**Six-axis desktop robot arm with vacuum gripper, for schools**

**Who and why**
- Secondary schools teach automation on toys or on factory robots behind fences. They want a real six-axis arm that pupils can stand beside.

**Use**
- Payload 0.6 kg, besides the gripper that we supply.
- Reach at least 400 mm, from shoulder axis to wrist centre.
- Every joint turns at 180°/s.
- Repeatability ±0.5 mm.
- Base and tool each turn at least 300° either way.
- Up to six hours of pick and place a day, in a dusty classroom at 10 to 35 °C, without fan noise.

**Safety**
- It stops by itself when it bumps into someone.
- A stop button on a lead takes away joint torque, and the arm holds its pose. One failed contact must not defeat it.
- No cables for fingers to catch along the links.

**Fits**
- School carts: four M5 holes on a 114 mm square. It must also screw to a plain table.
- Tools: ISO 9409-1-50-4-M6.
- 24 V supply, 350 W at most; RJ45 network; eight digital inputs and eight outputs at 24 V.
- No separate control cabinet.

**Size and mass**
- At most 170 × 210 mm on the table, plugs and stop box aside.
- At most 10 kg complete, so that one teacher can carry it.

**Business**
- 1,500 arms a year.
- Schools pay about €5,000, so the works cost is €2,500 at most.
- The maker is a light-metal foundry and machine shop with an assembly bench. It can't laminate fibre composites, and tooling must pay back within 3,000 arms.

# The design

## What each joint has to hold

The worst case is the arm stretched level with a full load. I set a mass budget, to be checked by weighing: upper arm 1.34 kg, elbow 0.95, forearm 1.28, wrist 0.80, flange with gripper 0.45, payload 0.60 with its centre 13 mm beyond the cup.

- Shoulder: 9.81 × (1.34·0.13 + 0.95·0.25 + 1.28·0.37 + 0.80·0.44 + 0.45·0.52 + 0.60·0.58) ≈ 18 N m.
- Elbow: 9.81 × (0.95·0.05 + 1.28·0.17 + 0.80·0.24 + 0.45·0.32 + 0.60·0.38) ≈ 8 N m.
- Wrist pitch: 9.81 × (0.45·0.08 + 0.60·0.14) ≈ 1.2 N m.

Reaching 180°/s in 0.3 s takes 10.5 rad/s². The stretched links have about 0.74 kg m² about the shoulder, so that adds 8 N m; the rotors add their share.

## Links that fold past each other

The upper arm's two axes are 200 mm apart. The wrist centre lies 227.6 mm along and 87 mm across from the elbow axis, so the reach is 200 + √(87² + 227.6²) = 444 mm. The upper arm stands beside the shoulder. The 87 mm offset lets the forearm hang straight down in front, clear of shoulder and upper arm: the greatest half widths, 41.5 and 40 mm, add up to 81.5. Without it, the folded forearm would run into the shoulder.

| Choice | Option | At the brief's limits |
|---|---|---|
| Reduction | Planetary gear, 5′ of play | At the cup, J2, J3 and J5 add up to 1.6 mm (levers of 571, 371 and 127 mm), or ±0.8: misses ±0.5 mm |
| | Two 10:1 belt stages | A 140-tooth 3 mm wheel is 134 mm across, in an 80 mm limb |
| | **Strain wave, 100:1** | Practically no play, and hollow; dearer |
| Wrist pitch drive | A whole drive across the wrist | 75 mm long, where the side arm is 44 mm deep |
| | **Motor in the forearm, belt to a flat gear** | Fits, and its mass sits nearer the elbow |
| Control boards | Side by side | 160 mm wide: covers the rear screws of the 114 mm square |
| | **Stacked in the base** | Fits between them |

## One drive in two sizes

Cost decides here: two sizes of one drive cover five joints, and J5 shares the small one's motor, brake and board, so motors and gears are bought in thousands. A size 14 gear, rated at 10 N m, can't hold the shoulder's 18, so J2 gets size 17. J1 gets the same drive.

| Joint | Needs, N m, rotors aside | Rated / peak | Brake × 100 |
|---|---|---|---|
| J1 base | 8, accelerating | 24 / 45 | 40 |
| J2 shoulder | 18 held, 26 accelerating | 24 / 45 | 40 |
| J3 elbow | 8 held, 10 accelerating | 10 / 25 | 20 |
| J4 forearm roll | under 2 | 10 / 25 | 20 |
| J5 wrist pitch | 1.2 | 5.4 / 19 | 20 |
| J6 tool roll | 0.3, load 50 mm off centre | 10 / 25 | 20 |

At 180°/s the rotor turns at 30 × 100 = 3,000 rpm. The J2 motor gives 0.45 N m continuously and needs 0.18 plus losses to hold the arm.

A crossed roller bearing, 62 or 52 mm across, carries each output. In the five whole drives, screws tie bearing, housing, gear ring and stator support into one unit. Six M4 on a 34 mm circle join a large drive to its hub: at 5 kN each and friction 0.15 they hold 6 × 5,000 × 0.15 × 0.017 = 76.5 N m, against a 45 N m peak.

Nonius encoder rings sit on the rotor and on the output, except at J5 one on each side of the drive board. The output is therefore measured directly.

## The wrist's belt

The belt is HTD 3M, one to one, with 38-tooth pulleys 97.5 mm apart. It runs ahead of the gear, so its force is small: 0.45 N m / 18.1 mm = 25 N at the motor's peak. Drawing the motor back with 40 N leaves 20 − 12.4 = 7.6 N in the slack side.

The belt plate is dowelled to the forearm and carries the wrist's bearing. Only the motor slides, ±1.5 mm, so tensioning never moves the axis. A small board reads the wrist's angle beyond belt and gear.

## Shells and the rest of the pieces

The upper arm would need a milling block of 280 × 82 × 80 mm, about 5 kg, and its bent room is hard for a cutter to reach. Composites are ruled out by the maker. Pressure die casting needs steel cores that can't leave a bent room. Gravity die casting with sand cores suits 1,500 a year.

Taking the upper arm's 80 × 46 mm section as an ellipse with a 3 mm wall, 45 N m gives 45,000 × 40 / 360,000 = 5 MPa, a tenth of the 50 MPa or so that A356 endures in fatigue. Casting sets the wall, not strength.

| Pieces | Material | Process, and what it asks |
|---|---|---|
| Base, shoulder, upper arm, elbow, forearm, side arm, wrist | A356 | Gravity die cast, seats milled, painted; open mouths to hold and clear the cores |
| Gear housings, stator supports, hubs, pulleys, J5 motor housing, gear housing and gear cover, gripper carrier, cup stem | 6061-T6 | Turned and drilled, pulley teeth milled; round outlines |
| Tool flange | 6061-T6 | Turned, pockets milled |
| Output and wrist shafts | 7075-T6 | Turned; thin flanges under screw heads |
| Rotor and motor shafts | Stainless 303 | Turned, with driving flats |
| Mounting plate, bottom cover, belt plate | 6061-T6 | Laser cut, then drilled; belt plate also milled |
| Rear panel, gripper bracket, pulley flange | 5052-H32 | Laser cut; pulley flange also countersunk |
| Three cover bands | 5052-H32, 0.5 mm | Rolled, taped over the screw rows |
| Elbow screw ring | Stainless 304 | Laser cut; spreads six screw heads |
| Elbow cap, gripper housing | ABS | Injection moulded, with draft |
| Pump pad | NBR | Cut from sheet |
| Eleven boards | FR4 | Placed and reflowed |

Gears, motors, brakes, bearings, seals, belt, pump, valve, connectors and stop box are bought.

## Leads inside, power that can be cut

Three 1.9 mm leads make a 4.2 mm bundle. It passes from board to board through the hollow shafts, whose nylon lining leaves 7.2 mm. Loose turns take the twist. One short loop outside joins the tool socket to the gripper and turns with the flange.

The stop button's two contacts in series feed a separate 24 V line. It powers the brakes, enables every motor driver and holds two relays in series. Losing it sets the brakes and cuts torque without software.

Collisions are sensed from motor current, through shunts that each drive board has anyway. Six torque sensors would strain the cost target.

The bottom cover carries both boards and cools the braking resistor. The rear panel has vents instead of a fan.

## Gripper

A 32 mm cup at −40 kPa pulls π/4 × 32² × 0.040 = 32 N, against a 5.9 N payload. The margin is meant for leaks, acceleration and loads held sideways; whether it suffices is to be tested on the schools' workpieces. Pump and valve sit in the gripper, so no air line runs through the arm.

## Building and repairing it

1. Build each drive on the bench and, except at J5, store its zero against its dowels; a spare then fits any arm.
2. Screw the J1 drive into the base, plug in its lead, then fit the tray of boards and the rear panel.
3. Work outward: hub, link, plug pair, next drive. The screws that hold a link on its hub enter radially under a band; those of the elbow go in through the hole under its cap.
4. Build the wrist with its belt plate, screw it to the forearm, tension the belt, and close the side arm.
5. Fit the J6 drive, flange, bands and gripper.

For service, the bands peel off and the cap is prised out at a notch.

## Check against the brief

| Target | Verdict |
|---|---|
| Payload 0.6 kg | Met by calculation: J2 holds 18 of 24 N m, J3 8 of 10; masses to be weighed, the cup's grip to be tested |
| Reach 400 mm | Met: 444 mm |
| 180°/s | To be tested under load |
| ±0.5 mm | To be tested |
| Base and tool ±300° | Met: ±360°; the harness's life in twist is to be tested |
| Six hours a day, dust, 10 to 35 °C | No fan; heat, cold starts and sealing to be tested. The rear vents let dust in: they need a filter, or the boards a coating |
| Stops on contact | To be tested. Missed for a finger at the folded forearm: at most 8 mm stay open, where 25 are needed |
| Stop button, holding the pose | Doubled contacts and relays; brakes exceed every static load; to be tested. Missed at J5 if its belt breaks |
| No cables along the links | Met; one short loop at the tool |
| Cart, table, tool flange, RJ45, inputs and outputs | Met: M5 holes on a 114 mm square; plate with table holes on 110 × 160 mm; four M6 on a 50 mm circle; RJ45 socket; 24 terminals for the 8 + 8 signals and their supply |
| No separate cabinet | Met: both control boards sit in the base |
| 24 V, 350 W | To be tested: branch limits add up to about 15.5 A (372 W), so the controller must limit motor current |
| 170 × 210 mm | Met: 145 × 185 mm, socket mouths included |
| 10 kg | Met by estimate: 8.7 kg complete |
| €2,500 | Not costed; bought parts, castings and assembly must be priced before release. Served by two drive sizes, castings and current sensing |
| Tooling back in 3,000 arms | Not costed; dies, core boxes and moulds must be priced too. Served by sand-cored gravity dies and only two injection-moulded pieces |

Trade-offs that I accept:
- No joint has a mechanical stop; the controller alone protects the harness from overwinding, and the links from each other. For J2 and J3 I don't accept this, as shown below.
- J5 reaches ±124°, but only ±100° while the tool plug points at the forearm.
- J5 hangs on one bearing.
- The flat gear limits J5 to a rated 5.4 N m. Its cam has no room for a circlip and relies on retaining compound: 45 N of thrust on π × 18 × 3.6 = 204 mm² makes 0.2 MPa, where such compounds hold about 10.

Dangers that I don't accept, and what must change before release (the model still lacks the J3 stops, the J2 limit, the J5 brake behind the belt and the deeper side arm):
- The folded forearm passes the shoulder with 87 − (39 + 40) = 8 mm to spare, and can crush a finger. J3 may even turn on to −3.5°: the forearm's centre line then passes the shoulder axis at 87 − 200 × sin 3.5° = 75 mm, less than the 39 + 40 = 79 mm that side arm and shoulder take up, so they touch. J3 needs a mechanical stop at each end of its travel that keeps 25 mm open, the least gap for a finger in ISO 13854; the arm then folds less tightly. Still to be worked out are the angles of the stops, their place between elbow and upper arm, and their hold against the drive's 25 N m peak and the blow at 180°/s.
- When J2 leans the upper arm forward, only the sensing of motor current guards a finger between the folded forearm and the column. J2 needs a limit that keeps 25 mm open there too: a mechanical stop, or a safety-rated limit that follows the angle of J3. Which of them serves is still to be worked out.
- The brake of J5 sits ahead of the belt, so if the belt breaks, only gear friction holds the wrist. It needs a brake behind the belt, in a deeper side arm that the stops of J3 keep clear of the upper arm. Still to be worked out are how the brake grips the wrist pulley, how the harness and the encoder board find room beside it, and how deep the side arm then gets.

design.py (build123d, millimetres) builds the pieces and their assembly, and ends with product, the parts list, where each made piece names the folder of its shop programs. Its other words: bodies: what moves as one, the first standing still; joins: how the copies of a body hold; joints: a tree, each at 0 in the pose drawn; couples: gears, screws, belts and cables; cables: drawn only; order: each copy with the way it comes from, and how far; show: about six seconds of the product at work; stands: false if it is held, hung or bolted down; mounted: what a wall, door or bench holds; yearly: how many are made in a year; spec: the ratings, loads, sizes and flows of such a product; drives: what moves each axis; tools: tool points with their payload; unit: two parts of one bought reducer or screw. Part 1 of 4:

FILE: design.py
import math
from functools import cache
from typing import NamedTuple

from build123d import *


# ---- Axes. In a link's own frame the arm stands at zero: X forward, Y toward the upper arm, Z up.
SHOULDER_Z, UPPER_ARM_L, ELBOW_X, FOREARM_L, FLANGE_L = 243.3, 200, 87, 227.6, 61.5
POSE = (-23, 24, 50, 46, 15, 32)
RANGES = ((-360, 360), (-150, 150), (-3.5, 300), (-360, 360), (-124, 124), (-360, 360))
SPEED, RATIO = 180, 100

# ---- Links
LIMB_D, WRIST_D, BARREL_D = 80, 78, 82
WALL = 3
J1_SEAM, J2_SEAM, J3_SEAM, J4_SEAM, J5_SEAM, J6_SEAM = 70, 72, 53, 35, 41, 42.5  # each from the axis that crosses its own
SEAM_GAP = 0.5
BAND_T, BAND_WIDTHS, BAND_SEAT_D, UNDER_BAND_D = 0.5, (36, 37, 50), 78.8, 78
BAND_BORE = BAND_SEAT_D + 0.1  # over transfer tape 0.05 thick
MARK_L, MARK_W = 6, 1.4
DOT_D, DOT_DEPTH = 1.2, 0.6  # zero dots under the bands' slots
BARREL_Z = 97.5  # the forearm's cross barrel, above J5
STUB_Z = FOREARM_L - J4_SEAM - BAND_WIDTHS[2]
BAND_Y = J2_SEAM - BAND_WIDTHS[1]
SIDE_Y, WRIST_Y = J5_SEAM + 0.3, J5_SEAM - 0.2
CAP_D, CAP_Y, CAP_H, CAP_HOLE_D, CAP_WALL = 41, -38, 3, 34, 1.6
PRY_W, PRY_H, PRY_L = 8, 1, 2  # a notch under the cap's rim, toward the rear
ELBOW_R, ELBOW_BLEND = 40.5, 8  # the barrel tapers half a degree to its mouth

# Skins: inner rail u, v; outer rail u, v; half width; fullness of the section (inner, outer if they differ)
ROUND = 0.552
SHOULDER = [(40, -J1_SEAM, -40, -J1_SEAM, 40, ROUND), (40, -63, -40, -48, 40, ROUND), (37, -53, -41, -14, 40, ROUND), (33, -45, -41, 22, 40, ROUND),
            (32.5, -41.5, -22, 40, 40, ROUND), (33.5, -40, 9, 40, 40, ROUND), (BAND_Y, -40, BAND_Y, 40, 40, ROUND)]
UPPER_ARM = [(J2_SEAM, 40, J2_SEAM, -40, 40, ROUND), (76, 40, 88, -40, 40, ROUND), (84, 40, 117, -40, 40, ROUND), (89, 47, 134, -18, 40, 0.58),
             (89, 70, 135, 40, 40, 0.6), (89, 100, 135, 100, 40, 0.6), (89, 130, 135, 160, 40, 0.6), (89, 150, 133, 215, 40, 0.58),
             (80, 160, 111, 240, 40, ROUND), (66, 160, 78, 240, 40, ROUND), (J3_SEAM, 160, J3_SEAM, 240, 40, ROUND)]
ELBOW = [(0, -34, 0, 39.7, 22, ROUND), (20, -28, 26, 39.7, 33, ROUND), (36, -28, 66, 39.5, 38, ROUND), (44, -28, 107, 31, 39.5, ROUND),
         (47, -30, 127, 11, 40, ROUND), (47, -33, 127, -14, 40, ROUND), (47, -J4_SEAM, 127, -J4_SEAM, 40, ROUND)]
FOREARM = [(40, STUB_Z, -40, STUB_Z, 40, ROUND), (40, 141.5, -40, 125, 40, ROUND), (40, 140, -42, 100, 41.5, ROUND), (40, 139, -42, 70, 41.5, ROUND),
           (40.3, 138.5, -26, 56, 41.5, ROUND), (40.6, 138.5, 8, 56, 41, ROUND), (J5_SEAM, 138.5, J5_SEAM, 56.5, 41, ROUND)]
SIDE_ARM = [(SIDE_Y, 56.5, SIDE_Y, 138.5, 41, ROUND), (42, 56.5, 49, 138.5, 41, ROUND), (42.7, 56, 67, 138, 41, ROUND), (43.5, 55, 83, 118, 41, (0.62, 0.58)),
            (43.5, 52, 85, 75, 40, (0.7, 0.6)), (43.5, 44, 85, 25, 39, (0.7, 0.6)), (43.5, 40.5, 83, -19, 39, (0.62, 0.58)), (42.7, 39, 68, -39, 39, ROUND),
            (42, 39, 49, -39, 39, ROUND), (SIDE_Y, 39, SIDE_Y, -39, 39, ROUND)]
WRIST = [(39, -J6_SEAM, -39, -J6_SEAM, 39, ROUND), (39, -41.6, -39, -20, 39, ROUND), (39, -40.7, -39.5, 6, 39, ROUND), (39, -39.8, -39.5, 33, 39, (ROUND, 0.6)),
         (39.3, -39, -21, 45, 39, (ROUND, 0.66)), (39.8, -39, 12, 46, 39, (ROUND, 0.66)), (40.3, -39, 32, 39.5, 39, ROUND), (WRIST_Y, -39, WRIST_Y, 39, 39, ROUND)]

# ---- Base and plate
BASE_H, BASE_R, BASE_REAR, REAR_W, NOTCH_X, BASE_WALL, ROOT_R, EDGE_R = 75, 62, -78, 104, -50, 3.5, 10, 1
BASE_DRAFT = 0.6  # on the box and the column
FOOT_SIDE, FOOT_T, FOOT_R, FOOT_PITCH = 130, 5, 8, 114  # four M5 on a square of 114
FOOT_X = BASE_R - FOOT_SIDE / 2
RIM_H, HATCH_R, COVER_R, COVER_T, COVER_DEPTH, COVER_SCREW_R = 11, 50, 58, 3, 3.1, 54
DOOR_W, DOOR_H, PANEL_W, PANEL_H, PANEL_T, POST_L = 82, 62, 98, 68, 1.5, 12
PLATE_L, PLATE_W, PLATE_T, PLATE_R, PLATE_HOLE_D, TABLE_PITCH = 135, 185, 6, 10, 90, (110, 160)
WASHER_T = 1.2


# ---- Drive cartridges: z runs toward the output, 0 is the output face, x points to the harness inlet. All
class Size(NamedTuple):
    gear: int  # size of the strain wave set
    out_d: float  # inner ring of the crossed roller bearing
    out_pcd: float
    out_screw: float
    bearing_d: float
    bearing_h: float
    cup_d: float
    cup_l: float
    ring_d: float
    ring_h: float
    tie_pcd: float
    tie_l: float
    body_d: float
    flange_d: float
    seat_pcd: float
    stator_d: float
    rotor_d: float
    stack: float
    turns: float  # overhang of the windings
    brake_pcd: float
    boss_d: float  # of the flexspline, with its screws
    cup_pcd: float
    cup_screw: float
    cup_count: int
    tie_count: int

    @property
    def cup_end(self):
        return -self.bearing_h - self.cup_l

    @property
    def stator_z(self):
        return RING_FACE - self.tie_l - 3

    @property
    def rear(self):
        return self.stator_z - self.stack - self.turns - 0.5

    @property
    def cup_room_d(self):
        """The least bore that the flexing cup needs round it."""
        return self.cup_d + 2

    @property
    def lip_d(self):
        return self.bearing_d + 3


RING_FACE, COLLAR_FACE, LIP_FACE, FLANGE_FACE, SEAT_Z, SEAT_L = -3.5, -0.7, -9, -12, -16, 10
LARGE = Size(17, 42, 34, 4, 62, 14, 43, 26.5, 60, 6.5, 54, 45, 64, 77, 71, 50, 29, 14, 3.5, 56, 27.2, 19.5, 4, 8, 12)
SMALL = Size(14, 32, 25, 3, 52, 13, 36, 23.5, 50, 6, 44, 40, 56, 70, 63, 44, 25, 8, 2.5, 49.5, 23, 17, 3, 9, 8)
SIZES = (LARGE, LARGE, SMALL, SMALL, SMALL, SMALL)
GEARED = (0, 1, 2, 3, 5)  # the joints that have a whole cartridge; J5 has its motor and its gear apart
SLIP, PRESS, GLUE, RING_PRESS, RING_GLUE = 0.04, 0.02, 0.06, 0.01, 0.03  # the last two for ball bearings
CENTRE = 0.005  # play of the spigots that centre a strain wave set, which bears a run-out of 0.016
PILOT_D, PILOT_L, WAY_D = 18, 2, 14  # spigot of whatever the output carries, and the way through it, which passes the harness's socket
DOWEL_D, DOWEL_L, SEAT_DOWEL_L = 2.5, 6, 10
BOSS_T, BOSS_BORE, CLAMP_T = 2.4, 11, 2
TUBE_D, TUBE_BORE, SLEEVE_T, SLEEVE_Z = 10, 8, 0.4, 6
CAM_BORE, ROTOR_BORE, HUB_BORE, COLLAR_BORE, SHAFT_BORE, KEY_FLAT = 14, 20, 19, 18, 11, 0.5
CAM_L, CLIP_ROOT_D, CLIP_GROOVE_W, CLIP_COLLAR = 6, 13.4, 1.1, 0.9  # the groove takes a circlip DIN 471 14 x 1
MAIN_BEARING, REAR_BEARING = (17, 26, 5), (10, 15, 4)  # 6803 and 6700, both sealed
SPIGOT_L, CORD, LIP_SEAL_W = 4.5, 1, 2.5
BRAKE_D, BRAKE_H, BRAKE_FLANGE, BRAKE_BORE = 39, 10, 3, 24.6
SQUARE, SQUARE_D, DISC_PLAY = 21.4, 23.6, 0.1  # the brake's hub, across flats and corners; the disc slides on it
BOARD_D, BOARD_T, BOARD_HOLE_D, BOARD_PCD, STANDOFF_L = 55.5, 1.6, 11.5, 49.5, 10
BOARD_Z = -BRAKE_FLANGE - STANDOFF_L - BOARD_T  # its rear face, from the rear of the stator support
# Encoder rings: two tracks of 32 and 31 pole pairs on a steel plate. Their field dies away within 3 mm, so each chip reads its own ring only
CODE_D, CODE_T, CODE_R, COLLAR_L, CHIP_H, CODE_GAP = 29, 1.5, 11.24, 2.5, 0.9, 0.4  # the chip's centre lies at CODE_R
CODE_BACK = CHIP_H + CODE_GAP + CODE_T  # from a board to the back of its ring
PIGTAIL_R, INLET, OUTLET, AUXILIARY, TO_POST = 19.3, 0, 180, 208, 14  # where leads leave a drive board, in degrees; tie posts stand beside the first two
POST_D, TIE_W, TIE_T = 4.5, 1.8, 0.8
SUPPLY_HOLE_D, SUPPLY_X, SUPPLY_PITCH = 1.6, 19.9, 2.9  # holes for the red and black wires; the posts' pins take like ones
PHASE_PITCH, PHASE_Y, COIL_X, COIL_Y = 3.6, 22.2, 7, 23  # holes for the leads of motor and brake
WIRE_D, WIRE_PITCH, BEND_R, RISE = 1.9, 2, 7, 8.2
HARNESS_PLUG, PLUG_NOSE = (10, 8.3, 25), 8  # 2 x 3 poles at a pitch of 3: width, height and length when mated, and the depth that it enters
HUB_D, HUB_T, HUB_POCKET_D, HUB_WEB, SKIRT_END, SKIRT_SCREW_R, SKIRT_SCREW_Z = 70, 10, 44, 5, -3, 38.6, 4
J2_CLOCK = 20  # degrees: the skirt screws of J2 are turned so far, so that drill and driver pass beside the far end of the upper arm
ELBOW_WEB, MOUTH_D = 6, 71
SPOT_D, SPOT_DEPTH, SCREW_RING_T = 32, 1, 1.5  # the faced seat inside the elbow's web, and the steel ring under the screws of J3

# ---- J5. Its motor lies in the forearm's barrel; a belt, HTD 3M and one to one, turns a flat strain wave set on the wrist's axis.
# z runs outward from the belt plate's inner face, x from the wrist to the motor. All
BELT_Y, BELT_PLATE_T, BELT_PLATE_D, NECK_W, NECK_R = 41.5, 6, 70, 50, 8
FLAT = SMALL._replace(bearing_h=8.5, cup_l=11, ring_h=4.5)
WRIST_FACE, WRIST_BOSS_Z, WRIST_RING_H = WRIST_Y - BELT_Y, -6.5, 7.5
SPLINE_Z = WRIST_FACE - FLAT.cup_end  # outer face of the circular spline
FLAT_CLAMP_T, FLAT_CAM_L, FLAT_CAM_BORE, LID_T, LID_SEAL = 1.5, 3.6, 18, 2.5, (20, 24, 2)
TEETH, PITCH, BELT_W, BELT_T, GROOVE_R, GROOVE_DEPTH, TIP_R = 38, 3, 6, 1.2, 0.9, 1.3, 0.3
PULLEY_D = round(TEETH * PITCH / math.pi - 0.76, 2)
PULLEY_FLANGE_D, PULLEY_FLANGE_T, PULLEY_HUB_D, PULLEY_Z, TEETH_Z = 39.5, 2, 24, 15.5, (22, 29)
BELT_TRAVEL = 3  # the motor slides so far on the plate to set the tension
MOTOR_FACE, MOTOR_HOUSING_D, MOTOR_WAY_D, NOSE_D, NOSE_L = -6, 54, 57, 31, 15
MOTOR_SPOTS = [(x, y) for x in (-21, 21) for y in (-10.5, 10.5)]
LEAD_WAY_X, LEAD_WAY_D, BUSH_D = -PIGTAIL_R - 2 * BEND_R, 10, 12  # the leads pass beside the motor, so far from its axis
READER_POST_L, READER_SPOTS, READER_X, READER = 24, [(39, -7.5), (39, 7.5)], 25, (36, 22)
READER_Z = BELT_PLATE_T + READER_POST_L
BOSS_SPOTS = [(-10, 51), (10, 51)]  # the side arm's bosses stand between the leads and the teeth of the belt

# ---- Tool flange, ISO 9409-1-50-4-M6, and the M8 tool socket
OUTPUT_6 = 47.5
FLANGE_T, RECESS_D, RECESS_DEPTH, ISO_PCD, TOOL_PCD, FLANGE_WEB = FLANGE_L - OUTPUT_6, 31.5, 6, 50, 63, 4.8
FLANGE_RIM = J6_SEAM + SEAM_GAP - OUTPUT_6
FLAT_X, FLAT_H, TOOL_SOCKET_Z, SOCKET_THREAD_L = 35.8, 12, 6, 8
PIN_D, PIN_DEPTH, PIN_SPOTS = 6, 6, [(-ISO_PCD / 2, 0)]  # the standard's locating hole, 6 H7, midway between two M6
FLANGE_RECESS_D, POCKET_R, WAY_DEPTH = 68, 2.2, 5.4
FLANGE_POCKETS = {"socket": (22.4, 10.8, 16, 10.5), "board": (-23.5, 17.6, 23, 5), "vias": (-23.5, 17.6, 13, 5.4), "leads": (-16.5, 8, 7.6, 4), "channel": (0, 44, 5, 5.4)}  # x, length, width, depth

# ---- Vacuum gripper: z runs from the flange face to the cup. Rows: half length, half width, z, fullness
GRIPPER = [(39, 39, 0, ROUND), (38.95, 38.95, 2, ROUND), (38.9, 38.9, 4.5, ROUND), (37.5, 30, 7, ROUND), (37, 26.5, 15, 0.6), (36, 25.5, 30, 0.6),
           (35.3, 25, 42, 0.6), (31.5, 22, 52, 0.6), (21, 11.5, 53, 0.6)]
GRIPPER_ROOM = [(36, 35.5, -1, ROUND), (35.9, 35.4, 1, ROUND), (35.8, 35.3, 2.6, ROUND), (35.4, 28.3, 5.2, ROUND), (35, 24.4, 14, 0.6), (34, 23.5, 30, 0.6),
                (33.3, 23, 41, 0.6), (29.8, 20.3, 50, 0.6), (20, 10.5, 51, 0.6)]
WINDOW, EAR_D, ENTRY_D, ENTRY_Z = (34, 18), 11.5, 6, 12
CARRIER_D, CARRIER_T, SPACER_L, POST_H, BRACKET_T, BRACKET = 74, 3, 4, 32, 2, (58, 36)
GRIPPER_BOARD_Z = CARRIER_T + SPACER_L
BRACKET_Z = GRIPPER_BOARD_Z + BOARD_T + POST_H
POST_SPOTS, SHELL_SPOTS, ACCESS_D = [(22, -9), (-22, 9)], [(20.5, 6), (-20.5, -6)], 5  # a driver reaches the housing's screws through carrier and board
PUMP_SPOTS, VALVE_SPOTS = [(-8, 12), (8, 12)], [(-6, -12), (6, -12)]
PAD_T, PUMP_GAP = 1.5, 1.2  # two spacers limit the squeeze of the pump's pad to a fifth
STEM_D, STEM_L, CUP_D, CUP_L = 12, 11, 32, 12
NIPPLE_D, NIPPLE_L, BEAD_D, BEAD_L, AIR_D, FITTING_L = 6, 4.3, 7.2, 1.7, 2.5, 8
CUP_Z = BRACKET_Z + BRACKET_T + STEM_L

# ---- Boards in the base, and their sockets: y, width, height.
BOARD_REAR, BOARD_W, POWER_FRONT, CONTROLLER_FRONT, CLINCH_L, STACK_L = -75.5, 80, 38, 24, 12, 30
STACK_SPOTS = [(x, y) for x in (-56, 18) for y in (-35.5, 35.5)]
POWER_Z = COVER_DEPTH - COVER_T + CLINCH_L
CONTROLLER_Z = POWER_Z + BOARD_T + STACK_L
PORTS = {"power": (19, 20, 14), "stop": (-18, 14, 10), "network": (22, 16, 13.5), "terminals": (-12, 44, 13.5)}
PORT_X, PORT_L = BASE_REAR - 1, 17
ARM_SOCKET_X, LINK_SPOT, MODULE_SPOT, MODULE, RESISTOR_SPOT = 32.5, (-4, -33), (-14, 4), (55, 40), (-8, 0)

# ---- Stop button in its box: x runs to the cable's end
STOP_BOX, STOP_CAP_T, STOP_FOOT, STOP_SCREW_PITCH = (50, 44, 44), 5, (15, 16, 3), 34
STOP_COLLAR, STOP_BUTTON = (22, 7), (29, 17)
STOP_BOX_Y = -165  # it stands behind the base, on a lead that is drawn short


# ---- Frames
def frame(origin, z, x):
    return Plane(origin, x_dir=x, z_dir=z).location


X, Y, Z = Vector(1, 0, 0), Vector(0, 1, 0), Vector(0, 0, 1)
AXES = (Z, Y, -Y, -Z, Y, -Z)
STEPS = ((0, 0, SHOULDER_Z), (0, 0, 0), (0, 0, UPPER_ARM_L), (ELBOW_X, 0, -FOREARM_L), (0, 0, 0), (0, 0, 0))
LINKS = [Pos(0, 0, PLATE_T) * Rot(0, 0, 180)]
for step, axis, angle in zip(STEPS, AXES, POSE):
    LINKS.append(LINKS[-1] * Location(step, axis, angle))
# Each cartridge in the link that holds it, and the face that each joint turns in the link that it carries
SEATS = (frame((0, 0, SHOULDER_Z - J1_SEAM - HUB_T), Z, X), frame((0, J2_SEAM - HUB_T, 0), Y, -Z), frame((0, J3_SEAM + SEAT_Z, UPPER_ARM_L), -Y, -Z),
         frame((ELBOW_X, 0, STUB_Z + HUB_T - FOREARM_L), -Z, -X), frame((0, BELT_Y + MOTOR_FACE - SMALL.cup_end, BARREL_Z), Y, Z), frame((0, 0, -OUTPUT_6), -Z, X))
FACES = (frame((0, 0, -J1_SEAM - HUB_T), Z, Y), frame((0, J2_SEAM - HUB_T, 0), Y, Z) * Rot(0, 0, J2_CLOCK), frame((0, J3_SEAM + SEAT_Z, 0), -Y, X),
         frame((0, 0, STUB_Z + HUB_T), -Z, X), frame((0, BELT_Y, 0), Y, Z), frame((0, 0, -OUTPUT_6), -Z, X))
BELT_FACE, BARREL = FACES[4], FACES[4] * Pos(BARREL_Z, 0)
COLUMN_H = SHOULDER_Z - J1_SEAM - BAND_WIDTHS[0]
BANDS = (frame((0, 0, COLUMN_H), Z, X), frame((0, BAND_Y, 0), Y, -X), frame((0, 0, STUB_Z), Z, -Y))  # on base, shoulder and forearm; x points to the slots
FLIP = Rot(180, 0, 0)

# ---- Holes
COARSE = {2: 0.4, 2.5: 0.45, 3: 0.5, 4: 0.7, 5: 0.8, 6: 1.0, 8: 1.25}
CLEAR = {2: 2.4, 2.5: 2.9, 3: 3.4, 4: 4.5, 5: 5.5, 6: 6.6}
POINT = 140


class Holes(NamedTuple):
    """Like holes that enter a face along its -z. kind: drill, tap or ream; sink: a countersink's diameter; bore: a counterbore's diameter and depth."""
    face: Location
    spots: list
    d: float
    depth: float
    kind: str = "drill"
    through: bool = False
    sink: float = 0
    bore: tuple = ()
    pitch: float = 0

    @property
    def lead(self):
        return self.pitch or COARSE[self.d]

    @property
    def drill_d(self):
        return round(self.d - self.lead, 2) if self.kind == "tap" else round(self.d - 0.2, 1) if self.kind == "ream" else self.d

    @property
    def drill_depth(self):
        return self.depth + (0 if self.through or self.kind == "drill" else 1.5 * self.lead + 0.1 if self.kind == "tap" else 0.6)

    @property
    def places(self):
        return [self.face * Pos(*spot) for spot in self.spots]

    def outline(self):
        r, mouth = self.d / 2, self.sink / 2 or self.d / 2
        top = [(self.bore[0] / 2, 0.5), (self.bore[0] / 2, -self.bore[1]), (r, -self.bore[1])] if self.bore else [(mouth + 1, 1), (r, r - mouth)] if self.sink else [(r, 0.5)]
        if self.through:
            return [(0, top[0][1]), *top, (r, -self.depth - 0.1), (0, -self.depth - 0.1)]
        pilot = [(self.drill_d / 2, -self.depth), (self.drill_d / 2, -self.drill_depth)] * (self.kind != "drill")
        return [(0, top[0][1]), *top, (r, -self.depth), *pilot, (0, -self.drill_depth - self.drill_d / 2 / math.tan(math.radians(POINT / 2)))]


def circle(pcd, count, start=0.0):
    return [(pcd / 2 * math.cos(a), pcd / 2 * math.sin(a)) for a in (math.radians(start + 360 * k / count) for k in range(count))]


def from_below(z, spots):
    """Face and spots for holes that enter upward at height z."""
    return Pos(0, 0, z) * FLIP, [(x, -y) for x, y in spots]


def within(place, *sets):
    return [h._replace(face=place * h.face) for h in sets]


def radial(r, z):
    return [Rot(0, 0, 60 * k) * Pos(r, 0, z) * Rot(0, 90, 0) for k in range(6)]


def drill(*sets):
    for h in sets:
        with Locations(*h.places):
            add(turned(h.outline()), mode=Mode.SUBTRACT)


# ---- Shapes of revolution and skins
def eased(points):
    """An outline of (r, z); a third number is a chamfer on that corner."""
    out = []
    for before, p, after in zip([points[-1], *points], points, [*points[1:], points[0]]):
        out += [tuple(p[i] + (q[i] - p[i]) * p[2] / math.dist(p[:2], q[:2]) for i in (0, 1)) for q in (before, after)] if len(p) > 2 else [p]
    return out


def section(points):
    return Face(Wire.make_polygon([(r, 0, z) for r, z in eased(points)]))


def turned(points, place=Location()):
    return place * Solid.revolve(section(points), 360, Axis.Z)


def ring(bore, outside, z0, z1, *edge):
    return [(bore / 2, z0, *edge), (outside / 2, z0, *edge), (outside / 2, z1, *edge), (bore / 2, z1, *edge)]


def control_ring(row, at):
    """Control points of one section: four quarters round it, from the inner rail to the outer and back."""
    u0, v0, u1, v1, half, full = row
    inner, outer = full if isinstance(full, tuple) else (full, full)
    centre, reach, side = Vector(u0 + u1, v0 + v1) / 2, Vector(u1 - u0, v1 - v0) / 2, Vector(0, 0, half)
    ways = [-reach, side, reach, -side, -reach]
    points = [p for a, b, f in zip(ways, ways[1:], (inner, outer, outer, inner)) for p in (a, a + b * f, b + a * f)]
    return [at.from_local_coords(centre + p) for p in [*points, -reach]]


def inset(rows, wall):
    """The rows of the room inside a wall: both rails move in, square to themselves, and run a little past the ends."""
    rails = []
    for i, way in ((0, 1), (2, -1)):
        rail = [Vector(*r[i:i + 2]) for r in rows]
        legs = [(b - a).normalized() for a, b in zip(rail, rail[1:])]
        side = way * math.copysign(1, legs[0].cross(Vector(*rows[0][2:4]) - Vector(*rows[0][:2])).Z)
        moved = [p + Vector(0, 0, side).cross(a + b) * (wall / (1 + a.dot(b))) for p, a, b in zip(rail, [legs[0], *legs], [*legs, legs[-1]])]
        rails.append([moved[0] - legs[0] * 0.2, *moved[1:-1], moved[-1] + legs[-1] * 0.2])
    return [(a.X, a.Y, b.X, b.Y, r[4] - wall, r[5]) for a, b, r in zip(*rails, rows)]


def limb(rows, at=Plane.YZ, wall=0.0):
    """A smooth solid that bends in the plane at. It starts and ends on the first and last row and flows past the others as a cubic spline. With wall: the room inside."""
    rings = [control_ring(r, at) for r in (inset(rows, wall) if wall else rows)]
    mix = lambda a, b, t: [p + (q - p) * t for p, q in zip(a, b)]
    thirds = [(mix(a, b, 1 / 3), mix(a, b, 2 / 3)) for a, b in zip(rings, rings[1:])]
    knots = [rings[0], *(mix(a[1], b[0], 0.5) for a, b in zip(thirds, thirds[1:])), rings[-1]]
    faces = [Face.make_bezier_surface([row[k:k + 4] for row in (a, *t, b)]) for a, t, b in zip(knots, thirds, knots[1:]) for k in (0, 3, 6, 9)]
    ends = [Face(Wire([Edge.make_bezier(*row[k:k + 4]) for k in (0, 3, 6, 9)])) for row in (rings[0], rings[-1])]
    return Solid(Shell(faces + ends)).fix()


# ---- Where a link meets a cartridge. All
def seat_spots(s):
    return circle(s.seat_pcd, 6, 30)


def out_spots(s):
    return circle(s.out_pcd, 6, 30)


def cup_spots(s):
    return circle(s.cup_pcd, s.cup_count)


def seat_holes(s):
    top = Pos(0, 0, SEAT_Z)
    return [Holes(top, seat_spots(s), 3, 7, "tap"), Holes(top, circle(s.seat_pcd, 1, 180), DOWEL_D + 0.03, 4, "ream")]


def out_holes(s, z, web, bore=()):
    """In what the output face carries: screw holes from the face at z, and the dowel's hole from the other side."""
    return [Holes(Pos(0, 0, z), out_spots(s), CLEAR[s.out_screw], web, through=True, bore=bore),
            Holes(*from_below(0, circle(s.out_pcd, 1, 60)), DOWEL_D + 0.03, web if not bore else 3.5, "ream", through=not bore)]


def skirt_holes(d):
    return [Holes(place, [(0, 0)], CLEAR[4], 4.5, through=True, sink=9) for place in radial(SKIRT_SCREW_R, SKIRT_SCREW_Z)]


def mark_heights(width):
    return [width / 4, width * 3 / 4]


def zero_dot(k, across=None):
    """Under the first slot of band k, in the link that it is taped to. With across, the step to the link beyond the seam: that link's dot, which shows in the second slot at zero."""
    r, z = (UNDER_BAND_D if across else BAND_SEAT_D) / 2, mark_heights(BAND_WIDTHS[k])[bool(across)] - MARK_L / 4
    return [Holes((across or Pos()) * BANDS[k] * Pos(r, 0, z) * Rot(0, 90, 0), [(0, 0)], DOT_D, DOT_DEPTH)]


def seat(s, d, back=None, room=0.0):
    """The ring that takes a cartridge; with back, it ends a spigot whose room is that wide."""
    inner = [(s.body_d / 2, SEAT_Z - SEAT_L), (s.body_d / 2, SEAT_Z, 0.5), (d / 2, SEAT_Z)]
    if back is None:
        return [*inner, (d / 2, SEAT_Z - SEAT_L - 4)]
    return [*inner, (d / 2, back), (room / 2, back), *[(room / 2, SEAT_Z - SEAT_L - 3)] * (back < SEAT_Z - SEAT_L - 3)]


def skirt(d):
    """The sleeve that slides over an output hub, with a ledge to stop on."""
    r = HUB_D / 2
    return [(r, HUB_T), (r, SKIRT_END, 0.5), (d / 2, SKIRT_END), (d / 2, HUB_T), (r + 3, HUB_T), (r + 3, HUB_T + 0.8), (r + 0.5, HUB_T + 3), (r - 2, HUB_T + 3), (r - 2, HUB_T)]


# ---- Base
def base_outline(inward=0.0):
    r, half, rear = BASE_R - inward, REAR_W / 2 - inward, BASE_REAR + inward
    side = [(0, r), (NOTCH_X + inward * 0.6, r), (NOTCH_X - 4 + inward * 0.7, half + 2), (NOTCH_X - 10 + inward * 0.2, half), (rear, half)]
    with BuildSketch() as outline:
        with BuildLine():
            Polyline(*side, *[(x, -y) for x, y in side[::-1]])
            ThreePointArc((0, -r), (r, 0), (0, r))
        make_face()
    return outline.sketch


def hatch_outline(r, tail_w, tail_x):
    """The opening in the foot and its cover: round in front, with a tail to the rear."""
    with BuildSketch() as outline:
        Circle(r)
        with Locations((NOTCH_X + 8 - (r - HATCH_R), 0)):
            Rectangle(-NOTCH_X - 8 + (r - HATCH_R), 2 * r, align=(Align.MIN, Align.CENTER))
        with Locations((tail_x, 0)):
            Rectangle(-tail_x, tail_w, align=(Align.MIN, Align.CENTER))
        fillet([v for v in outline.vertices() if tail_x + 1 < v.X < -1 and abs(v.Y) > r - 1], 4.5)
    return outline.sketch


FOOT_SPOTS = [(FOOT_X + x * FOOT_PITCH / 2, y * FOOT_PITCH / 2) for x in (-1, 1) for y in (-1, 1)]
TABLE_SPOTS = [(FOOT_X + x * TABLE_PITCH[0] / 2, y * TABLE_PITCH[1] / 2) for x in (-1, 1) for y in (-1, 1)]
COVER_SPOTS = [*circle(2 * COVER_SCREW_R, 4, 45)[::3], (-36, -COVER_SCREW_R), (-36, COVER_SCREW_R)]
PANEL_SPOTS = [(y * (DOOR_W + PANEL_W) / 4, z) for y in (-1, 1) for z in (16, 56)]
PANEL_FACE = frame((BASE_REAR + PANEL_T, 0, 0), -X, -Y)  # x across, y up
COVER_SEAT = (COVER_R, PANEL_W - 6, BASE_REAR - 1)
BASE_HOLES = {"seat": within(SEATS[0], *seat_holes(LARGE)),
              "foot": [Holes(*from_below(0, FOOT_SPOTS), CLEAR[5], FOOT_T, through=True), Holes(*from_below(COVER_DEPTH, COVER_SPOTS), 3, 6, "tap")],
              "rear": [Holes(PANEL_FACE, PANEL_SPOTS, 3, 6, "tap")], "dots": zero_dot(0)}


def base_skin():
    lean = math.tan(math.radians(BASE_DRAFT))
    with BuildPart() as skin:
        extrude(base_outline(), BASE_H, taper=BASE_DRAFT)
        fillet(skin.edges().group_by(Axis.Z)[-1], EDGE_R)
        revolve(section([(0, BASE_H), (LIMB_D / 2 + lean * (COLUMN_H - BASE_H), BASE_H), (LIMB_D / 2, COLUMN_H), (0, COLUMN_H)]), Axis.Z)
        fillet([e for e in skin.edges().filter_by(GeomType.CIRCLE) if (e.arc_center - Z * BASE_H).length < 0.01 and e.radius < HATCH_R], ROOT_R)
        with BuildSketch(), Locations((FOOT_X, 0)):
            RectangleRounded(FOOT_SIDE, FOOT_SIDE, FOOT_R)
        extrude(amount=FOOT_T)
    return skin.part


def base_room():
    roof, bore = BASE_H - BASE_WALL, LIMB_D / 2 - BASE_WALL
    with BuildPart() as room:
        extrude(Pos(0, 0, RIM_H) * base_outline(BASE_WALL + 0.4), roof - RIM_H)
        with Locations((BASE_REAR, 0, 0)):
            Box(2 * POST_L, 2 * BASE_R, 2 * DOOR_H + 8, mode=Mode.SUBTRACT)
        revolve(section([(0, roof), (bore + 8, roof), (bore + 2, roof + 5), (bore, roof + 12), (bore, COLUMN_H - 5), (LARGE.body_d / 2 + 1, COLUMN_H), (0, COLUMN_H)]), Axis.Z)
        extrude(hatch_outline(HATCH_R, DOOR_W, BASE_REAR - 4), RIM_H)
        with Locations((BASE_REAR + POST_L / 2 - 2, 0, DOOR_H / 2)):
            Box(POST_L + 4, DOOR_W, DOOR_H)
    return room.part


def make_base():
    with BuildPart() as base:
        add(base_skin())
        add(base_room(), mode=Mode.SUBTRACT)
        add(turned(seat(LARGE, BAND_SEAT_D)[:3] + [(BAND_SEAT_D / 2, SEAT_Z - SEAT_L)], SEATS[0]))
        extrude(hatch_outline(*COVER_SEAT), COVER_DEPTH, mode=Mode.SUBTRACT)
        with BuildSketch(Plane(PANEL_FACE)), Locations((0, PANEL_H / 2 - 5)):
            RectangleRounded(PANEL_W, PANEL_H + 10, 4)
        extrude(amount=PANEL_T + 1, mode=Mode.SUBTRACT)
        drill(*sum(BASE_HOLES.values(), []))
    return base.part


PLATE_HOLES = [Holes(Pos(0, 0, PLATE_T), FOOT_SPOTS, 5, PLATE_T, "tap", True), Holes(Pos(0, 0, PLATE_T), TABLE_SPOTS, CLEAR[5], PLATE_T, through=True)]


def plate_blank():
    with BuildSketch() as blank:
        with Locations((FOOT_X, 0)):
            RectangleRounded(PLATE_L, PLATE_W, PLATE_R)
            Circle(PLATE_HOLE_D / 2, mode=Mode.SUBTRACT)
    return blank.sketch


def make_mounting_plate():
    with BuildPart() as plate:
        extrude(plate_blank(), PLATE_T)
        drill(*PLATE_HOLES)
    return plate.part


RESISTOR_SPOTS = [(RESISTOR_SPOT[0] + x, RESISTOR_SPOT[1]) for x in (-24, 24)]
COVER_HOLES = [Holes(*from_below(0, COVER_SPOTS), CLEAR[3], COVER_T, through=True, sink=6.8), Holes(*from_below(0, STACK_SPOTS), 4.2, COVER_T, "ream", True),
               Holes(*from_below(0, RESISTOR_SPOTS), 3, COVER_T, "tap", True)]


def cover_blank():
    return hatch_outline(COVER_R - 0.3, COVER_SEAT[1] - 0.6, BASE_REAR + PANEL_T + 0.2)


def make_bottom_cover():
    """It carries the boards and cools the braking resistor."""
    with BuildPart() as cover:
        extrude(cover_blank(), COVER_T)
        drill(*COVER_HOLES)
    return cover.part


def port_z(name):
    return (POWER_Z if name in ("power", "stop") else CONTROLLER_Z) + BOARD_T


def panel_blank():
    with BuildSketch() as blank:
        with Locations((0, PANEL_H / 2)):
            RectangleRounded(PANEL_W - 0.6, PANEL_H - 0.6, 4)
        for name, (y, width, height) in PORTS.items():
            with Locations((-y, port_z(name) + height / 2)):
                RectangleRounded(width + 0.8, height + 0.8, 0.5, mode=Mode.SUBTRACT)
        with Locations((0, 35)), GridLocations(5, 0, 13, 1):  # vents
            SlotOverall(9, 2, rotation=90, mode=Mode.SUBTRACT)
        with Locations(*PANEL_SPOTS):
            Circle(CLEAR[3] / 2, mode=Mode.SUBTRACT)
    return blank.sketch


def make_rear_panel():
    with BuildPart() as panel:
        extrude(panel_blank(), PANEL_T)
    return panel.part


# ---- Links
SHOULDER_SEAT = seat(LARGE, BAND_SEAT_D, BAND_Y - J2_SEAM + HUB_T, LIMB_D - 2 * WALL - 4)
SHOULDER_HOLES = {"seat": within(SEATS[1], *seat_holes(LARGE)), "skirt": within(FACES[0], *skirt_holes(UNDER_BAND_D)), "dots": zero_dot(0, Pos(0, 0, -SHOULDER_Z)) + zero_dot(1)}


def make_shoulder():
    with BuildPart() as shoulder:
        add(limb(SHOULDER))
        add(limb(SHOULDER, wall=WALL), mode=Mode.SUBTRACT)
        add(turned(skirt(UNDER_BAND_D), FACES[0]))
        add(turned(SHOULDER_SEAT, SEATS[1]))
        drill(*sum(SHOULDER_HOLES.values(), []))
    return shoulder.part


UPPER_ARM_SEAT = seat(SMALL, LIMB_D - WALL)
UPPER_ARM_HOLES = {"seat": within(SEATS[2], *seat_holes(SMALL)), "skirt": within(FACES[1], *skirt_holes(UNDER_BAND_D)), "dots": zero_dot(1, Pos(STEPS[1]))}


def make_upper_arm():
    with BuildPart() as arm:
        add(limb(UPPER_ARM))
        add(limb(UPPER_ARM, wall=WALL), mode=Mode.SUBTRACT)
        add(turned(skirt(UNDER_BAND_D), FACES[1]))
        add(turned(UPPER_ARM_SEAT, SEATS[2]))
        drill(*sum(UPPER_ARM_HOLES.values(), []))
    return arm.part


def barrel(wall, mouth):
    """The elbow's barrel about J3, from its rounded end to y = mouth."""
    r, end = ELBOW_R - wall, CAP_Y + wall
    with BuildPart() as body:
        with BuildSketch():
            with BuildLine():
                Polyline((CAP_D / 2 - wall / 3, end), (0, end), (0, mouth), (r - (ELBOW_R - LIMB_D / 2) * mouth / (J3_SEAM - SEAM_GAP), mouth), (r, 0))
                Bezier((r, 0), (r - 0.2, -19 + wall / 2), (35 - wall * 0.75, -33 + wall * 0.8), (CAP_D / 2 - wall / 3, end))
            make_face()
        revolve(axis=Axis.Y)
    return body.part


@cache
def elbow_skin():
    drum, arm = barrel(0, J3_SEAM - SEAM_GAP), limb(ELBOW, Plane.XZ)
    with BuildPart() as skin:
        add([drum, arm])
        fillet([e for e in skin.edges() if max(body.shell().distance_to(e @ 0.5) for body in (drum, arm)) < 0.001], ELBOW_BLEND)
    return skin.part


def elbow_room():
    return barrel(WALL, J3_SEAM + SEAT_Z - ELBOW_WEB - SPOT_DEPTH).fuse(limb(ELBOW, Plane.XZ, WALL))


ELBOW_MOUTH_Z = SEAT_Z + SEAM_GAP
ELBOW_MOUTH = [(PILOT_D / 2 - SLIP / 2, 0), (MOUTH_D / 2, 0), (MOUTH_D / 2, ELBOW_MOUTH_Z + 0.5), (MOUTH_D / 2 + 0.5, ELBOW_MOUTH_Z), (0, ELBOW_MOUTH_Z),
               (0, -PILOT_L), (PILOT_D / 2 - SLIP / 2, -PILOT_L, 0.3)]
ELBOW_SEAT = seat(SMALL, UNDER_BAND_D, HUB_T - BAND_WIDTHS[2], UNDER_BAND_D - 2 * WALL)
ELBOW_HOLES = {"seat": within(SEATS[3], *seat_holes(SMALL)),
               "web": within(FACES[2], Holes(*from_below(0, out_spots(SMALL)), CLEAR[3], ELBOW_WEB, through=True), out_holes(SMALL, ELBOW_WEB, ELBOW_WEB)[1],
                             Holes(*from_below(-PILOT_L, [(0, 0)]), WAY_D, PILOT_L + ELBOW_WEB, through=True)), "dots": zero_dot(2, Pos(STEPS[3]))}
CAP_SEAT = frame((0, CAP_Y, 0), -Y, X)
PRY_X = PRY_L - CAP_D / 2 - PRY_W / 2  # the centre of the notch's round end


def make_elbow():
    with BuildPart() as elbow:
        add(elbow_skin())
        add(elbow_room(), mode=Mode.SUBTRACT)
        add(turned(ELBOW_MOUTH, FACES[2]), mode=Mode.SUBTRACT)
        drill(Holes(CAP_SEAT, [(0, 0)], CAP_HOLE_D, WALL + 1, through=True, sink=CAP_HOLE_D + 0.8))
        with BuildSketch(Plane(CAP_SEAT)), Locations((PRY_X - PRY_W / 2, 0)):
            SlotCenterToCenter(PRY_W, PRY_W)
        extrude(amount=-PRY_H, mode=Mode.SUBTRACT)
        add(turned(ring(0, SPOT_D, ELBOW_WEB, ELBOW_WEB + 2 * SPOT_DEPTH), FACES[2]), mode=Mode.SUBTRACT)
        add(turned(ELBOW_SEAT, SEATS[3]))
        drill(*sum(ELBOW_HOLES.values(), []))
    return elbow.part


def screw_ring_blank():
    with BuildSketch() as blank:
        Circle(SPOT_D / 2 - 0.25)
        Circle(WAY_D / 2 + 1, mode=Mode.SUBTRACT)
        with Locations(*out_spots(SMALL)):
            Circle(CLEAR[3] / 2 - 0.1, mode=Mode.SUBTRACT)
    return blank.sketch


def make_elbow_screw_ring():
    """It spreads the load of the six screws of J3 over the casting."""
    with BuildPart() as washer:
        extrude(screw_ring_blank(), SCREW_RING_T)
    return washer.part


# The land that carries the belt plate, with two dowels, and a notch for the leads beside the motor
BARREL_SEAM, PLATE_DOWELS, NOTCH_DEPTH = J5_SEAM - BELT_Y, circle(SMALL.seat_pcd, 2, 60), SEAT_L + 3
FOREARM_SEAT = [(MOTOR_WAY_D / 2, -SEAT_L), (MOTOR_WAY_D / 2, 0, 0.5), (BELT_PLATE_D / 2, 0), (BELT_PLATE_D / 2, BARREL_SEAM), (BARREL_D / 2 - 1.5, BARREL_SEAM), (BARREL_D / 2 - 1.5, -NOTCH_DEPTH)]
FOREARM_HOLES = {"seat": [Holes(BARREL, seat_spots(SMALL), 3, 7, "tap"), Holes(BARREL, PLATE_DOWELS, DOWEL_D + 0.03, 4, "ream")],
                 "skirt": within(FACES[3], *skirt_holes(BAND_SEAT_D)), "dots": zero_dot(2)}
LEAD_NOTCH = (-SMALL.seat_pcd / 2 + LEAD_WAY_D / 2, 2 * LEAD_WAY_D, LEAD_WAY_D, 3.5)  # x, length, width, corner


def make_forearm():
    with BuildPart() as forearm:
        add(limb(FOREARM))
        add(limb(FOREARM, wall=WALL), mode=Mode.SUBTRACT)
        add(turned(skirt(BAND_SEAT_D), FACES[3]))
        add(turned(FOREARM_SEAT, BARREL))
        with BuildSketch(Plane(BARREL)), Locations((LEAD_NOTCH[0], 0)):
            RectangleRounded(*LEAD_NOTCH[1:])
        extrude(amount=-NOTCH_DEPTH, mode=Mode.SUBTRACT)
        drill(*sum(FOREARM_HOLES.values(), []))
    return forearm.part


def dog_bone(more=0.0):
    """The belt plate's outline, x running from J5 to its motor."""
    with BuildSketch() as outline:
        with Locations((0, 0), (BARREL_Z, 0)):
            Circle(BELT_PLATE_D / 2 + more)
        with Locations((BARREL_Z / 2, 0)):
            Rectangle(BARREL_Z, NECK_W + 2 * more)
        fillet([v for v in outline.vertices() if abs(abs(v.Y) - NECK_W / 2 - more) < 0.01], NECK_R - more)
    return outline.sketch


PLATE_PLAY, SIDE_BOSS_D = 0.2, 8
SIDE_RIM_Z = BELT_PLATE_T + 2.5
SIDE_SPOTS = [(z, x) for x, z in BOSS_SPOTS]
SIDE_ARM_HOLES = within(BELT_FACE, Holes(*from_below(BELT_PLATE_T, SIDE_SPOTS), 3, 7, "tap"))


def side_arm_room(stock=0.0):
    """It opens through a rim that fits round the belt plate, and two bosses stand on the plate."""
    with BuildPart() as room:
        add(limb(SIDE_ARM, wall=WALL))
        split(bisect_by=Plane(BELT_FACE).offset(BELT_PLATE_T - 2.5))
        extrude(BELT_FACE * Pos(0, 0, SIDE_RIM_Z) * dog_bone(PLATE_PLAY - stock), -2 * BELT_PLATE_T)
        with Locations(*[BELT_FACE * Pos(*spot, BELT_PLATE_T - stock) for spot in SIDE_SPOTS]):
            Cone(SIDE_BOSS_D / 2, SIDE_BOSS_D / 2 + 1, 40, align=(Align.CENTER, Align.CENTER, Align.MIN), mode=Mode.SUBTRACT)
    return room.part


def make_side_arm():
    with BuildPart() as arm:
        add(limb(SIDE_ARM))
        add(side_arm_room(), mode=Mode.SUBTRACT)
        drill(*SIDE_ARM_HOLES)
    return arm.part


WRIST_SEAT = [(SMALL.body_d / 2, SEAT_Z - SEAT_L), (SMALL.body_d / 2, SEAT_Z, 0.5), (MOUTH_D / 2, SEAT_Z), (MOUTH_D / 2, J6_SEAM - OUTPUT_6),
              (WRIST_D / 2 - 1.2, J6_SEAM - OUTPUT_6), (WRIST_D / 2 - 1.2, SEAT_Z - SEAT_L - 3)]
WRIST_HUB = [(0, WRIST_BOSS_Z), (SMALL.out_d / 2 - 1, WRIST_BOSS_Z), (SMALL.out_d / 2 + 2, WRIST_FACE - WALL), (WRIST_D / 2 - 1.5, WRIST_FACE - WALL), (WRIST_D / 2 - 1.5, WRIST_FACE), (0, WRIST_FACE)]
WRIST_HOLES = {"seat": within(SEATS[5], *seat_holes(SMALL)),
               "hub": within(BELT_FACE * Pos(0, 0, WRIST_FACE), Holes(Pos(), cup_spots(FLAT), 3, WRIST_FACE - WRIST_BOSS_Z, "tap", True),
                             Holes(Pos(), circle(SMALL.out_pcd, 1, 60), DOWEL_D + 0.03, 3.5, "ream"), Holes(Pos(), [(0, 0)], BOSS_BORE, WRIST_FACE - WRIST_BOSS_Z, "ream", True))}


def make_wrist():
    with BuildPart() as wrist:
        add(limb(WRIST))
        add(limb(WRIST, wall=WALL), mode=Mode.SUBTRACT)
        add(turned(WRIST_HUB, BELT_FACE))
        add(turned(WRIST_SEAT, SEATS[5]))
        add(turned(ring(0, MOUTH_D, SEAT_Z, 0), SEATS[5]), mode=Mode.SUBTRACT)
        drill(*sum(WRIST_HOLES.values(), []))
    return wrist.part


BAND_GAP, BAND_SEAMS = 0.6, (180, 270, 90)  # degrees: the butt seam, and where it lies from the marks


def band(width, seam):
    """A rolled strip, taped to its link, that covers a row of screws; at the joint's zero, each of its two slots shows a dot."""
    with BuildPart() as strip:
        revolve(section(ring(BAND_BORE, BAND_BORE + 2 * BAND_T, 0, width - SEAM_GAP)).rotate(Axis.Z, seam + BAND_GAP / 2), Axis.Z, 360 - BAND_GAP)
        with BuildSketch(Plane.YZ), Locations(*[(0, z) for z in mark_heights(width)]):
            SlotOverall(MARK_L, MARK_W, rotation=90)
        extrude(amount=LIMB_D, mode=Mode.SUBTRACT)
    return strip.part


def make_column_band():
    return band(BAND_WIDTHS[0], BAND_SEAMS[0])


def make_shoulder_band():
    return band(BAND_WIDTHS[1], BAND_SEAMS[1])


def make_forearm_band():
    return band(BAND_WIDTHS[2], BAND_SEAMS[2])


CAP_RIM, CAP_PLUG_L, CAP_CORD, CAP_GROOVE_Z = 0.9, 3.6, 1.5, -1.6

CAP_PLUG_R, CAP_ROOT_R = CAP_HOLE_D / 2 - 0.2, CAP_HOLE_D / 2 - 0.8 * CAP_CORD
CAP_PLUG = [(CAP_PLUG_R - 0.4, -CAP_PLUG_L), (CAP_PLUG_R, CAP_GROOVE_Z - 1.4), (CAP_PLUG_R, CAP_GROOVE_Z - 1.1), (CAP_ROOT_R, CAP_GROOVE_Z - 0.95), (CAP_ROOT_R, CAP_GROOVE_Z + 0.95),
            (CAP_PLUG_R, CAP_GROOVE_Z + 1.1), (CAP_PLUG_R, 0)]
CAP_CROWN = [(0, CAP_H), (CAP_D / 2, CAP_RIM)]


def make_elbow_cap():
    """An O-ring holds it in the elbow; it is prised off at the elbow's notch to reach the screws of J3."""
    inside = CAP_ROOT_R - 1.3
    with BuildPart() as cap:
        with BuildSketch(Plane.XZ):
            with BuildLine():
                TangentArc(*CAP_CROWN, tangent=(1, 0))
                Line((0, CAP_H), (0, CAP_H - CAP_WALL))
                TangentArc((0, CAP_H - CAP_WALL), (inside, 0), tangent=(1, 0))
                Polyline((inside, 0), (inside + 0.2, -CAP_PLUG_L), *CAP_PLUG, (CAP_D / 2, 0), CAP_CROWN[1])
            make_face()
        revolve(axis=Axis.Z)
        fillet(cap.edges().filter_by(GeomType.CIRCLE).filter_by(lambda e: abs(e.radius - inside) < 0.01), 0.8)
    return cap.part


# ---- Turned pieces of the cartridges. An outline runs up the outside and back down the inside. All
def lathe_piece(outline, *holes):
    with BuildPart() as piece:
        revolve(section(outline), Axis.Z)
        drill(*holes)
    return piece.part


def tie_spots(s):
    return circle(s.tie_pcd, s.tie_count)


def gear_housing_outline(s):
    end, body, free = s.cup_end - SPIGOT_L, (s.body_d - SLIP) / 2, s.body_d / 2 - 0.25
    return [(free, end, 0.3), (free, SEAT_Z - SEAT_L - 1), (body, SEAT_Z - SEAT_L), (body, SEAT_Z), (s.flange_d / 2, SEAT_Z, 0.3), (s.flange_d / 2, FLANGE_FACE, 0.3),
            ((s.lip_d - SLIP) / 2, FLANGE_FACE), ((s.lip_d - SLIP) / 2, LIP_FACE, 0.3), (s.bearing_d / 2, LIP_FACE, 0.4), (s.bearing_d / 2, -s.bearing_h),
            (s.cup_room_d / 2, -s.bearing_h, 0.3), (s.cup_room_d / 2, s.cup_end + s.ring_h, 0.3), (s.ring_d / 2, s.cup_end + s.ring_h), (s.ring_d / 2, end, 0.6)]


def gear_housing_holes(s):
    top, t = Pos(0, 0, FLANGE_FACE), FLANGE_FACE - SEAT_Z
    return [Holes(Pos(0, 0, -s.bearing_h), tie_spots(s), CLEAR[3] - 0.2, s.cup_l - s.ring_h, through=True), Holes(top, seat_spots(s), CLEAR[3], t, through=True),
            Holes(top, circle(s.seat_pcd, 1, 180), DOWEL_D - PRESS, t, "ream", True)]


GROOVE_W, GROOVE_Z = 1.5, -2.75  # for the O-ring, from the face of the stator support


def stator_support_outline(s):
    c, spigot, body, (_, bearing, width) = s.cup_end, (s.ring_d - CENTRE) / 2, s.body_d / 2 - 0.25, MAIN_BEARING
    root, low, high = s.ring_d / 2 - 0.8 * CORD, c + GROOVE_Z - GROOVE_W / 2, c + GROOVE_Z + GROOVE_W / 2
    return [(body, s.rear, 0.5), (body, c - SPIGOT_L - 0.3, 0.3), (spigot, c - SPIGOT_L - 0.3), (spigot, low), (root, low), (root, high), (spigot, high), (spigot, c, 0.4),
            (s.cup_d / 2 + 1, c), (s.cup_d / 2 + 1, c - 1), ((bearing - RING_PRESS) / 2, c - 1, 0.3), ((bearing - RING_PRESS) / 2, c - 1 - width), (bearing / 2 - 1.2, c - 1 - width), (bearing / 2 - 1.2, c - 2 - width),
            (s.stator_d / 2 - 2.5, c - 2 - width), (s.stator_d / 2 - 2.5, s.stator_z), ((s.stator_d + GLUE) / 2, s.stator_z), ((s.stator_d + GLUE) / 2, s.rear, 0.3)]


def brake_spots(s):
    return circle(s.brake_pcd, 3, 60 * (s.brake_pcd == BOARD_PCD))


def stator_support_holes(s):
    return [Holes(Pos(0, 0, s.cup_end), tie_spots(s), 3, s.cup_end - RING_FACE + s.tie_l + 0.8, "tap"), Holes(*from_below(s.rear, brake_spots(s)), 2.5, 5.8, "tap")]


def rotor_end(s):
    return s.rear + BOARD_Z + BOARD_T + CODE_BACK


def rotor_stem(s):
    """The outside of a rotor's shaft, from its rear end to the front of its main bearing."""
    c, end, (bore, _, width) = s.cup_end, rotor_end(s), MAIN_BEARING
    collar, hub, magnets = (COLLAR_BORE - RING_GLUE) / 2, (HUB_BORE - RING_GLUE) / 2, (ROTOR_BORE - GLUE) / 2
    return [(collar, end, 0.3), (collar, end + COLLAR_L + 0.3), (hub, end + COLLAR_L + 0.3), (hub, s.rear - 1),
            (magnets, s.rear - 0.2), (magnets, s.stator_z), (magnets + 1.3, s.stator_z), (magnets + 1.3, c - 2.5 - width), (bore / 2 + 1.3, c - 2.5 - width), (bore / 2 + 1.3, c - 1 - width),
            ((bore + RING_PRESS) / 2, c - 1 - width), ((bore + RING_PRESS) / 2, c - 1, 0.3)]


def rotor_shaft_outline(s):
    c, end, cam, pocket = s.cup_end, rotor_end(s), (CAM_BORE + PRESS) / 2, (REAR_BEARING[1] + RING_GLUE) / 2
    low, high, root = c + CAM_L, c + CAM_L + CLIP_GROOVE_W, CLIP_ROOT_D / 2
    return [*rotor_stem(s), (cam, c - 1), (cam, low), (root, low), (root, high), (cam, high), (cam, high + CLIP_COLLAR, 0.2), (SHAFT_BORE / 2, high + CLIP_COLLAR, 0.2),
            (SHAFT_BORE / 2, end + REAR_BEARING[2] + 0.8), (pocket - 0.9, end + REAR_BEARING[2] + 0.8), (pocket - 0.9, end + REAR_BEARING[2]), (pocket, end + REAR_BEARING[2]), (pocket, end, 0.3)]


def rotor_flats(s):
    """Radius, from and to of the flats that drive the wave generator and the brake's hub."""
    return [(CAM_BORE / 2 - KEY_FLAT, s.cup_end - 0.7, s.cup_end + CAM_L + CLIP_GROOVE_W + CLIP_COLLAR), (HUB_BORE / 2 - KEY_FLAT, rotor_end(s), s.rear - 1.3)]


def flat_cut(r, z0, z1):
    return Solid.make_box(1, 8, z1 - z0, Plane((r, -4, z0)))


def flatted_shaft(outline, flats):
    with BuildPart() as shaft:
        revolve(section(outline), Axis.Z)
        for r, z0, z1 in flats:
            add(flat_cut(r, z0, z1), mode=Mode.SUBTRACT)
    return shaft.part


def tube_end(s):
    return s.rear + BOARD_Z - CODE_BACK


def output_shaft_outline(s):
    clamp, nose, end = -s.bearing_h - BOSS_T, (BOSS_BORE - CENTRE) / 2, tube_end(s)
    return [((TUBE_D - RING_GLUE) / 2, end, 0.2), ((TUBE_D - RING_GLUE) / 2, rotor_end(s) - 1), ((TUBE_D + RING_PRESS) / 2, rotor_end(s) - 0.5), ((TUBE_D + RING_PRESS) / 2, clamp - CLAMP_T), (s.boss_d / 2, clamp - CLAMP_T, 0.2),
            (s.boss_d / 2, clamp, 0.2), (nose, clamp), (nose, 3 - s.bearing_h, 0.3), (TUBE_BORE / 2, 3 - s.bearing_h, 0.4), (TUBE_BORE / 2, end, 0.4)]


def output_shaft_holes(s):
    return [Holes(Pos(0, 0, -s.bearing_h - BOSS_T), cup_spots(s), CLEAR[s.cup_screw] - 0.2, CLAMP_T, through=True)]


PILOT = (PILOT_D - SLIP) / 2


def hub_outline(s):
    r, pocket = (HUB_D - SLIP) / 2, HUB_POCKET_D / 2
    return [(PILOT, -PILOT_L, 0.3), (PILOT, 0), (r, 0, 0.4), (r, HUB_T, 0.6), (pocket, HUB_T, 0.4), (pocket, HUB_WEB), (WAY_D / 2, HUB_WEB, 0.8), (WAY_D / 2, -PILOT_L, 0.5)]


def hub_holes(s):
    return out_holes(s, HUB_WEB, HUB_WEB)


HUB_RIM_HOLES = [Holes(place, [(0, 0)], 4, 9.5, "tap") for place in radial(HUB_D / 2, SKIRT_SCREW_Z)]


def make_gear_housing_17():
    return lathe_piece(gear_housing_outline(LARGE), *gear_housing_holes(LARGE))


def make_gear_housing_14():
    return lathe_piece(gear_housing_outline(SMALL), *gear_housing_holes(SMALL))


def make_stator_support_17():
    return lathe_piece(stator_support_outline(LARGE), *stator_support_holes(LARGE))


def make_stator_support_14():
    return lathe_piece(stator_support_outline(SMALL), *stator_support_holes(SMALL))


def make_rotor_shaft_17():
    return flatted_shaft(rotor_shaft_outline(LARGE), rotor_flats(LARGE))


def make_rotor_shaft_14():
    return flatted_shaft(rotor_shaft_outline(SMALL), rotor_flats(SMALL))


def make_output_shaft_17():
    return lathe_piece(output_shaft_outline(LARGE), *output_shaft_holes(LARGE))


def make_output_shaft_14():
    return lathe_piece(output_shaft_outline(SMALL), *output_shaft_holes(SMALL))


def make_output_hub_17():
    return lathe_piece(hub_outline(LARGE), *hub_holes(LARGE), *HUB_RIM_HOLES)


def make_output_hub_14():
    return lathe_piece(hub_outline(SMALL), *hub_holes(SMALL), *HUB_RIM_HOLES)


BOARD_SPOTS = circle(BOARD_PCD, 3, 60)


def board(outline, spots, d):
    with BuildPart() as laminate:
        extrude(outline, BOARD_T)
        drill(Holes(Pos(0, 0, BOARD_T), spots, d, BOARD_T, through=True))
    return laminate.part


def make_drive_board():
    with BuildSketch() as outline:
        Circle(BOARD_D / 2)
        Circle(BOARD_HOLE_D / 2, mode=Mode.SUBTRACT)
        with Locations(*GridLocations(2 * SUPPLY_X, SUPPLY_PITCH, 2, 2), *circle(2 * PIGTAIL_R, 2, INLET + TO_POST)):
            Circle(SUPPLY_HOLE_D / 2, mode=Mode.SUBTRACT)
    return board(outline.sketch, BOARD_SPOTS, 2.7)


# ---- Bought parts of the cartridges, to their catalogue outlines. All
def plain(face, spots, d, depth, kind="drill"):
    """Holes in a bought part."""
    return Holes(face, spots, d, depth, kind, True)


def inner_ring_holes(s):
    return [plain(Pos(), out_spots(s), s.out_screw, 2.5 * s.out_screw, "tap"), plain(*from_below(-s.bearing_h, cup_spots(s)), s.cup_screw, 7.5, "tap"),
            plain(Pos(), circle(s.out_pcd, 1, 60), DOWEL_D - PRESS, DOWEL_L / 2 - 0.1)]
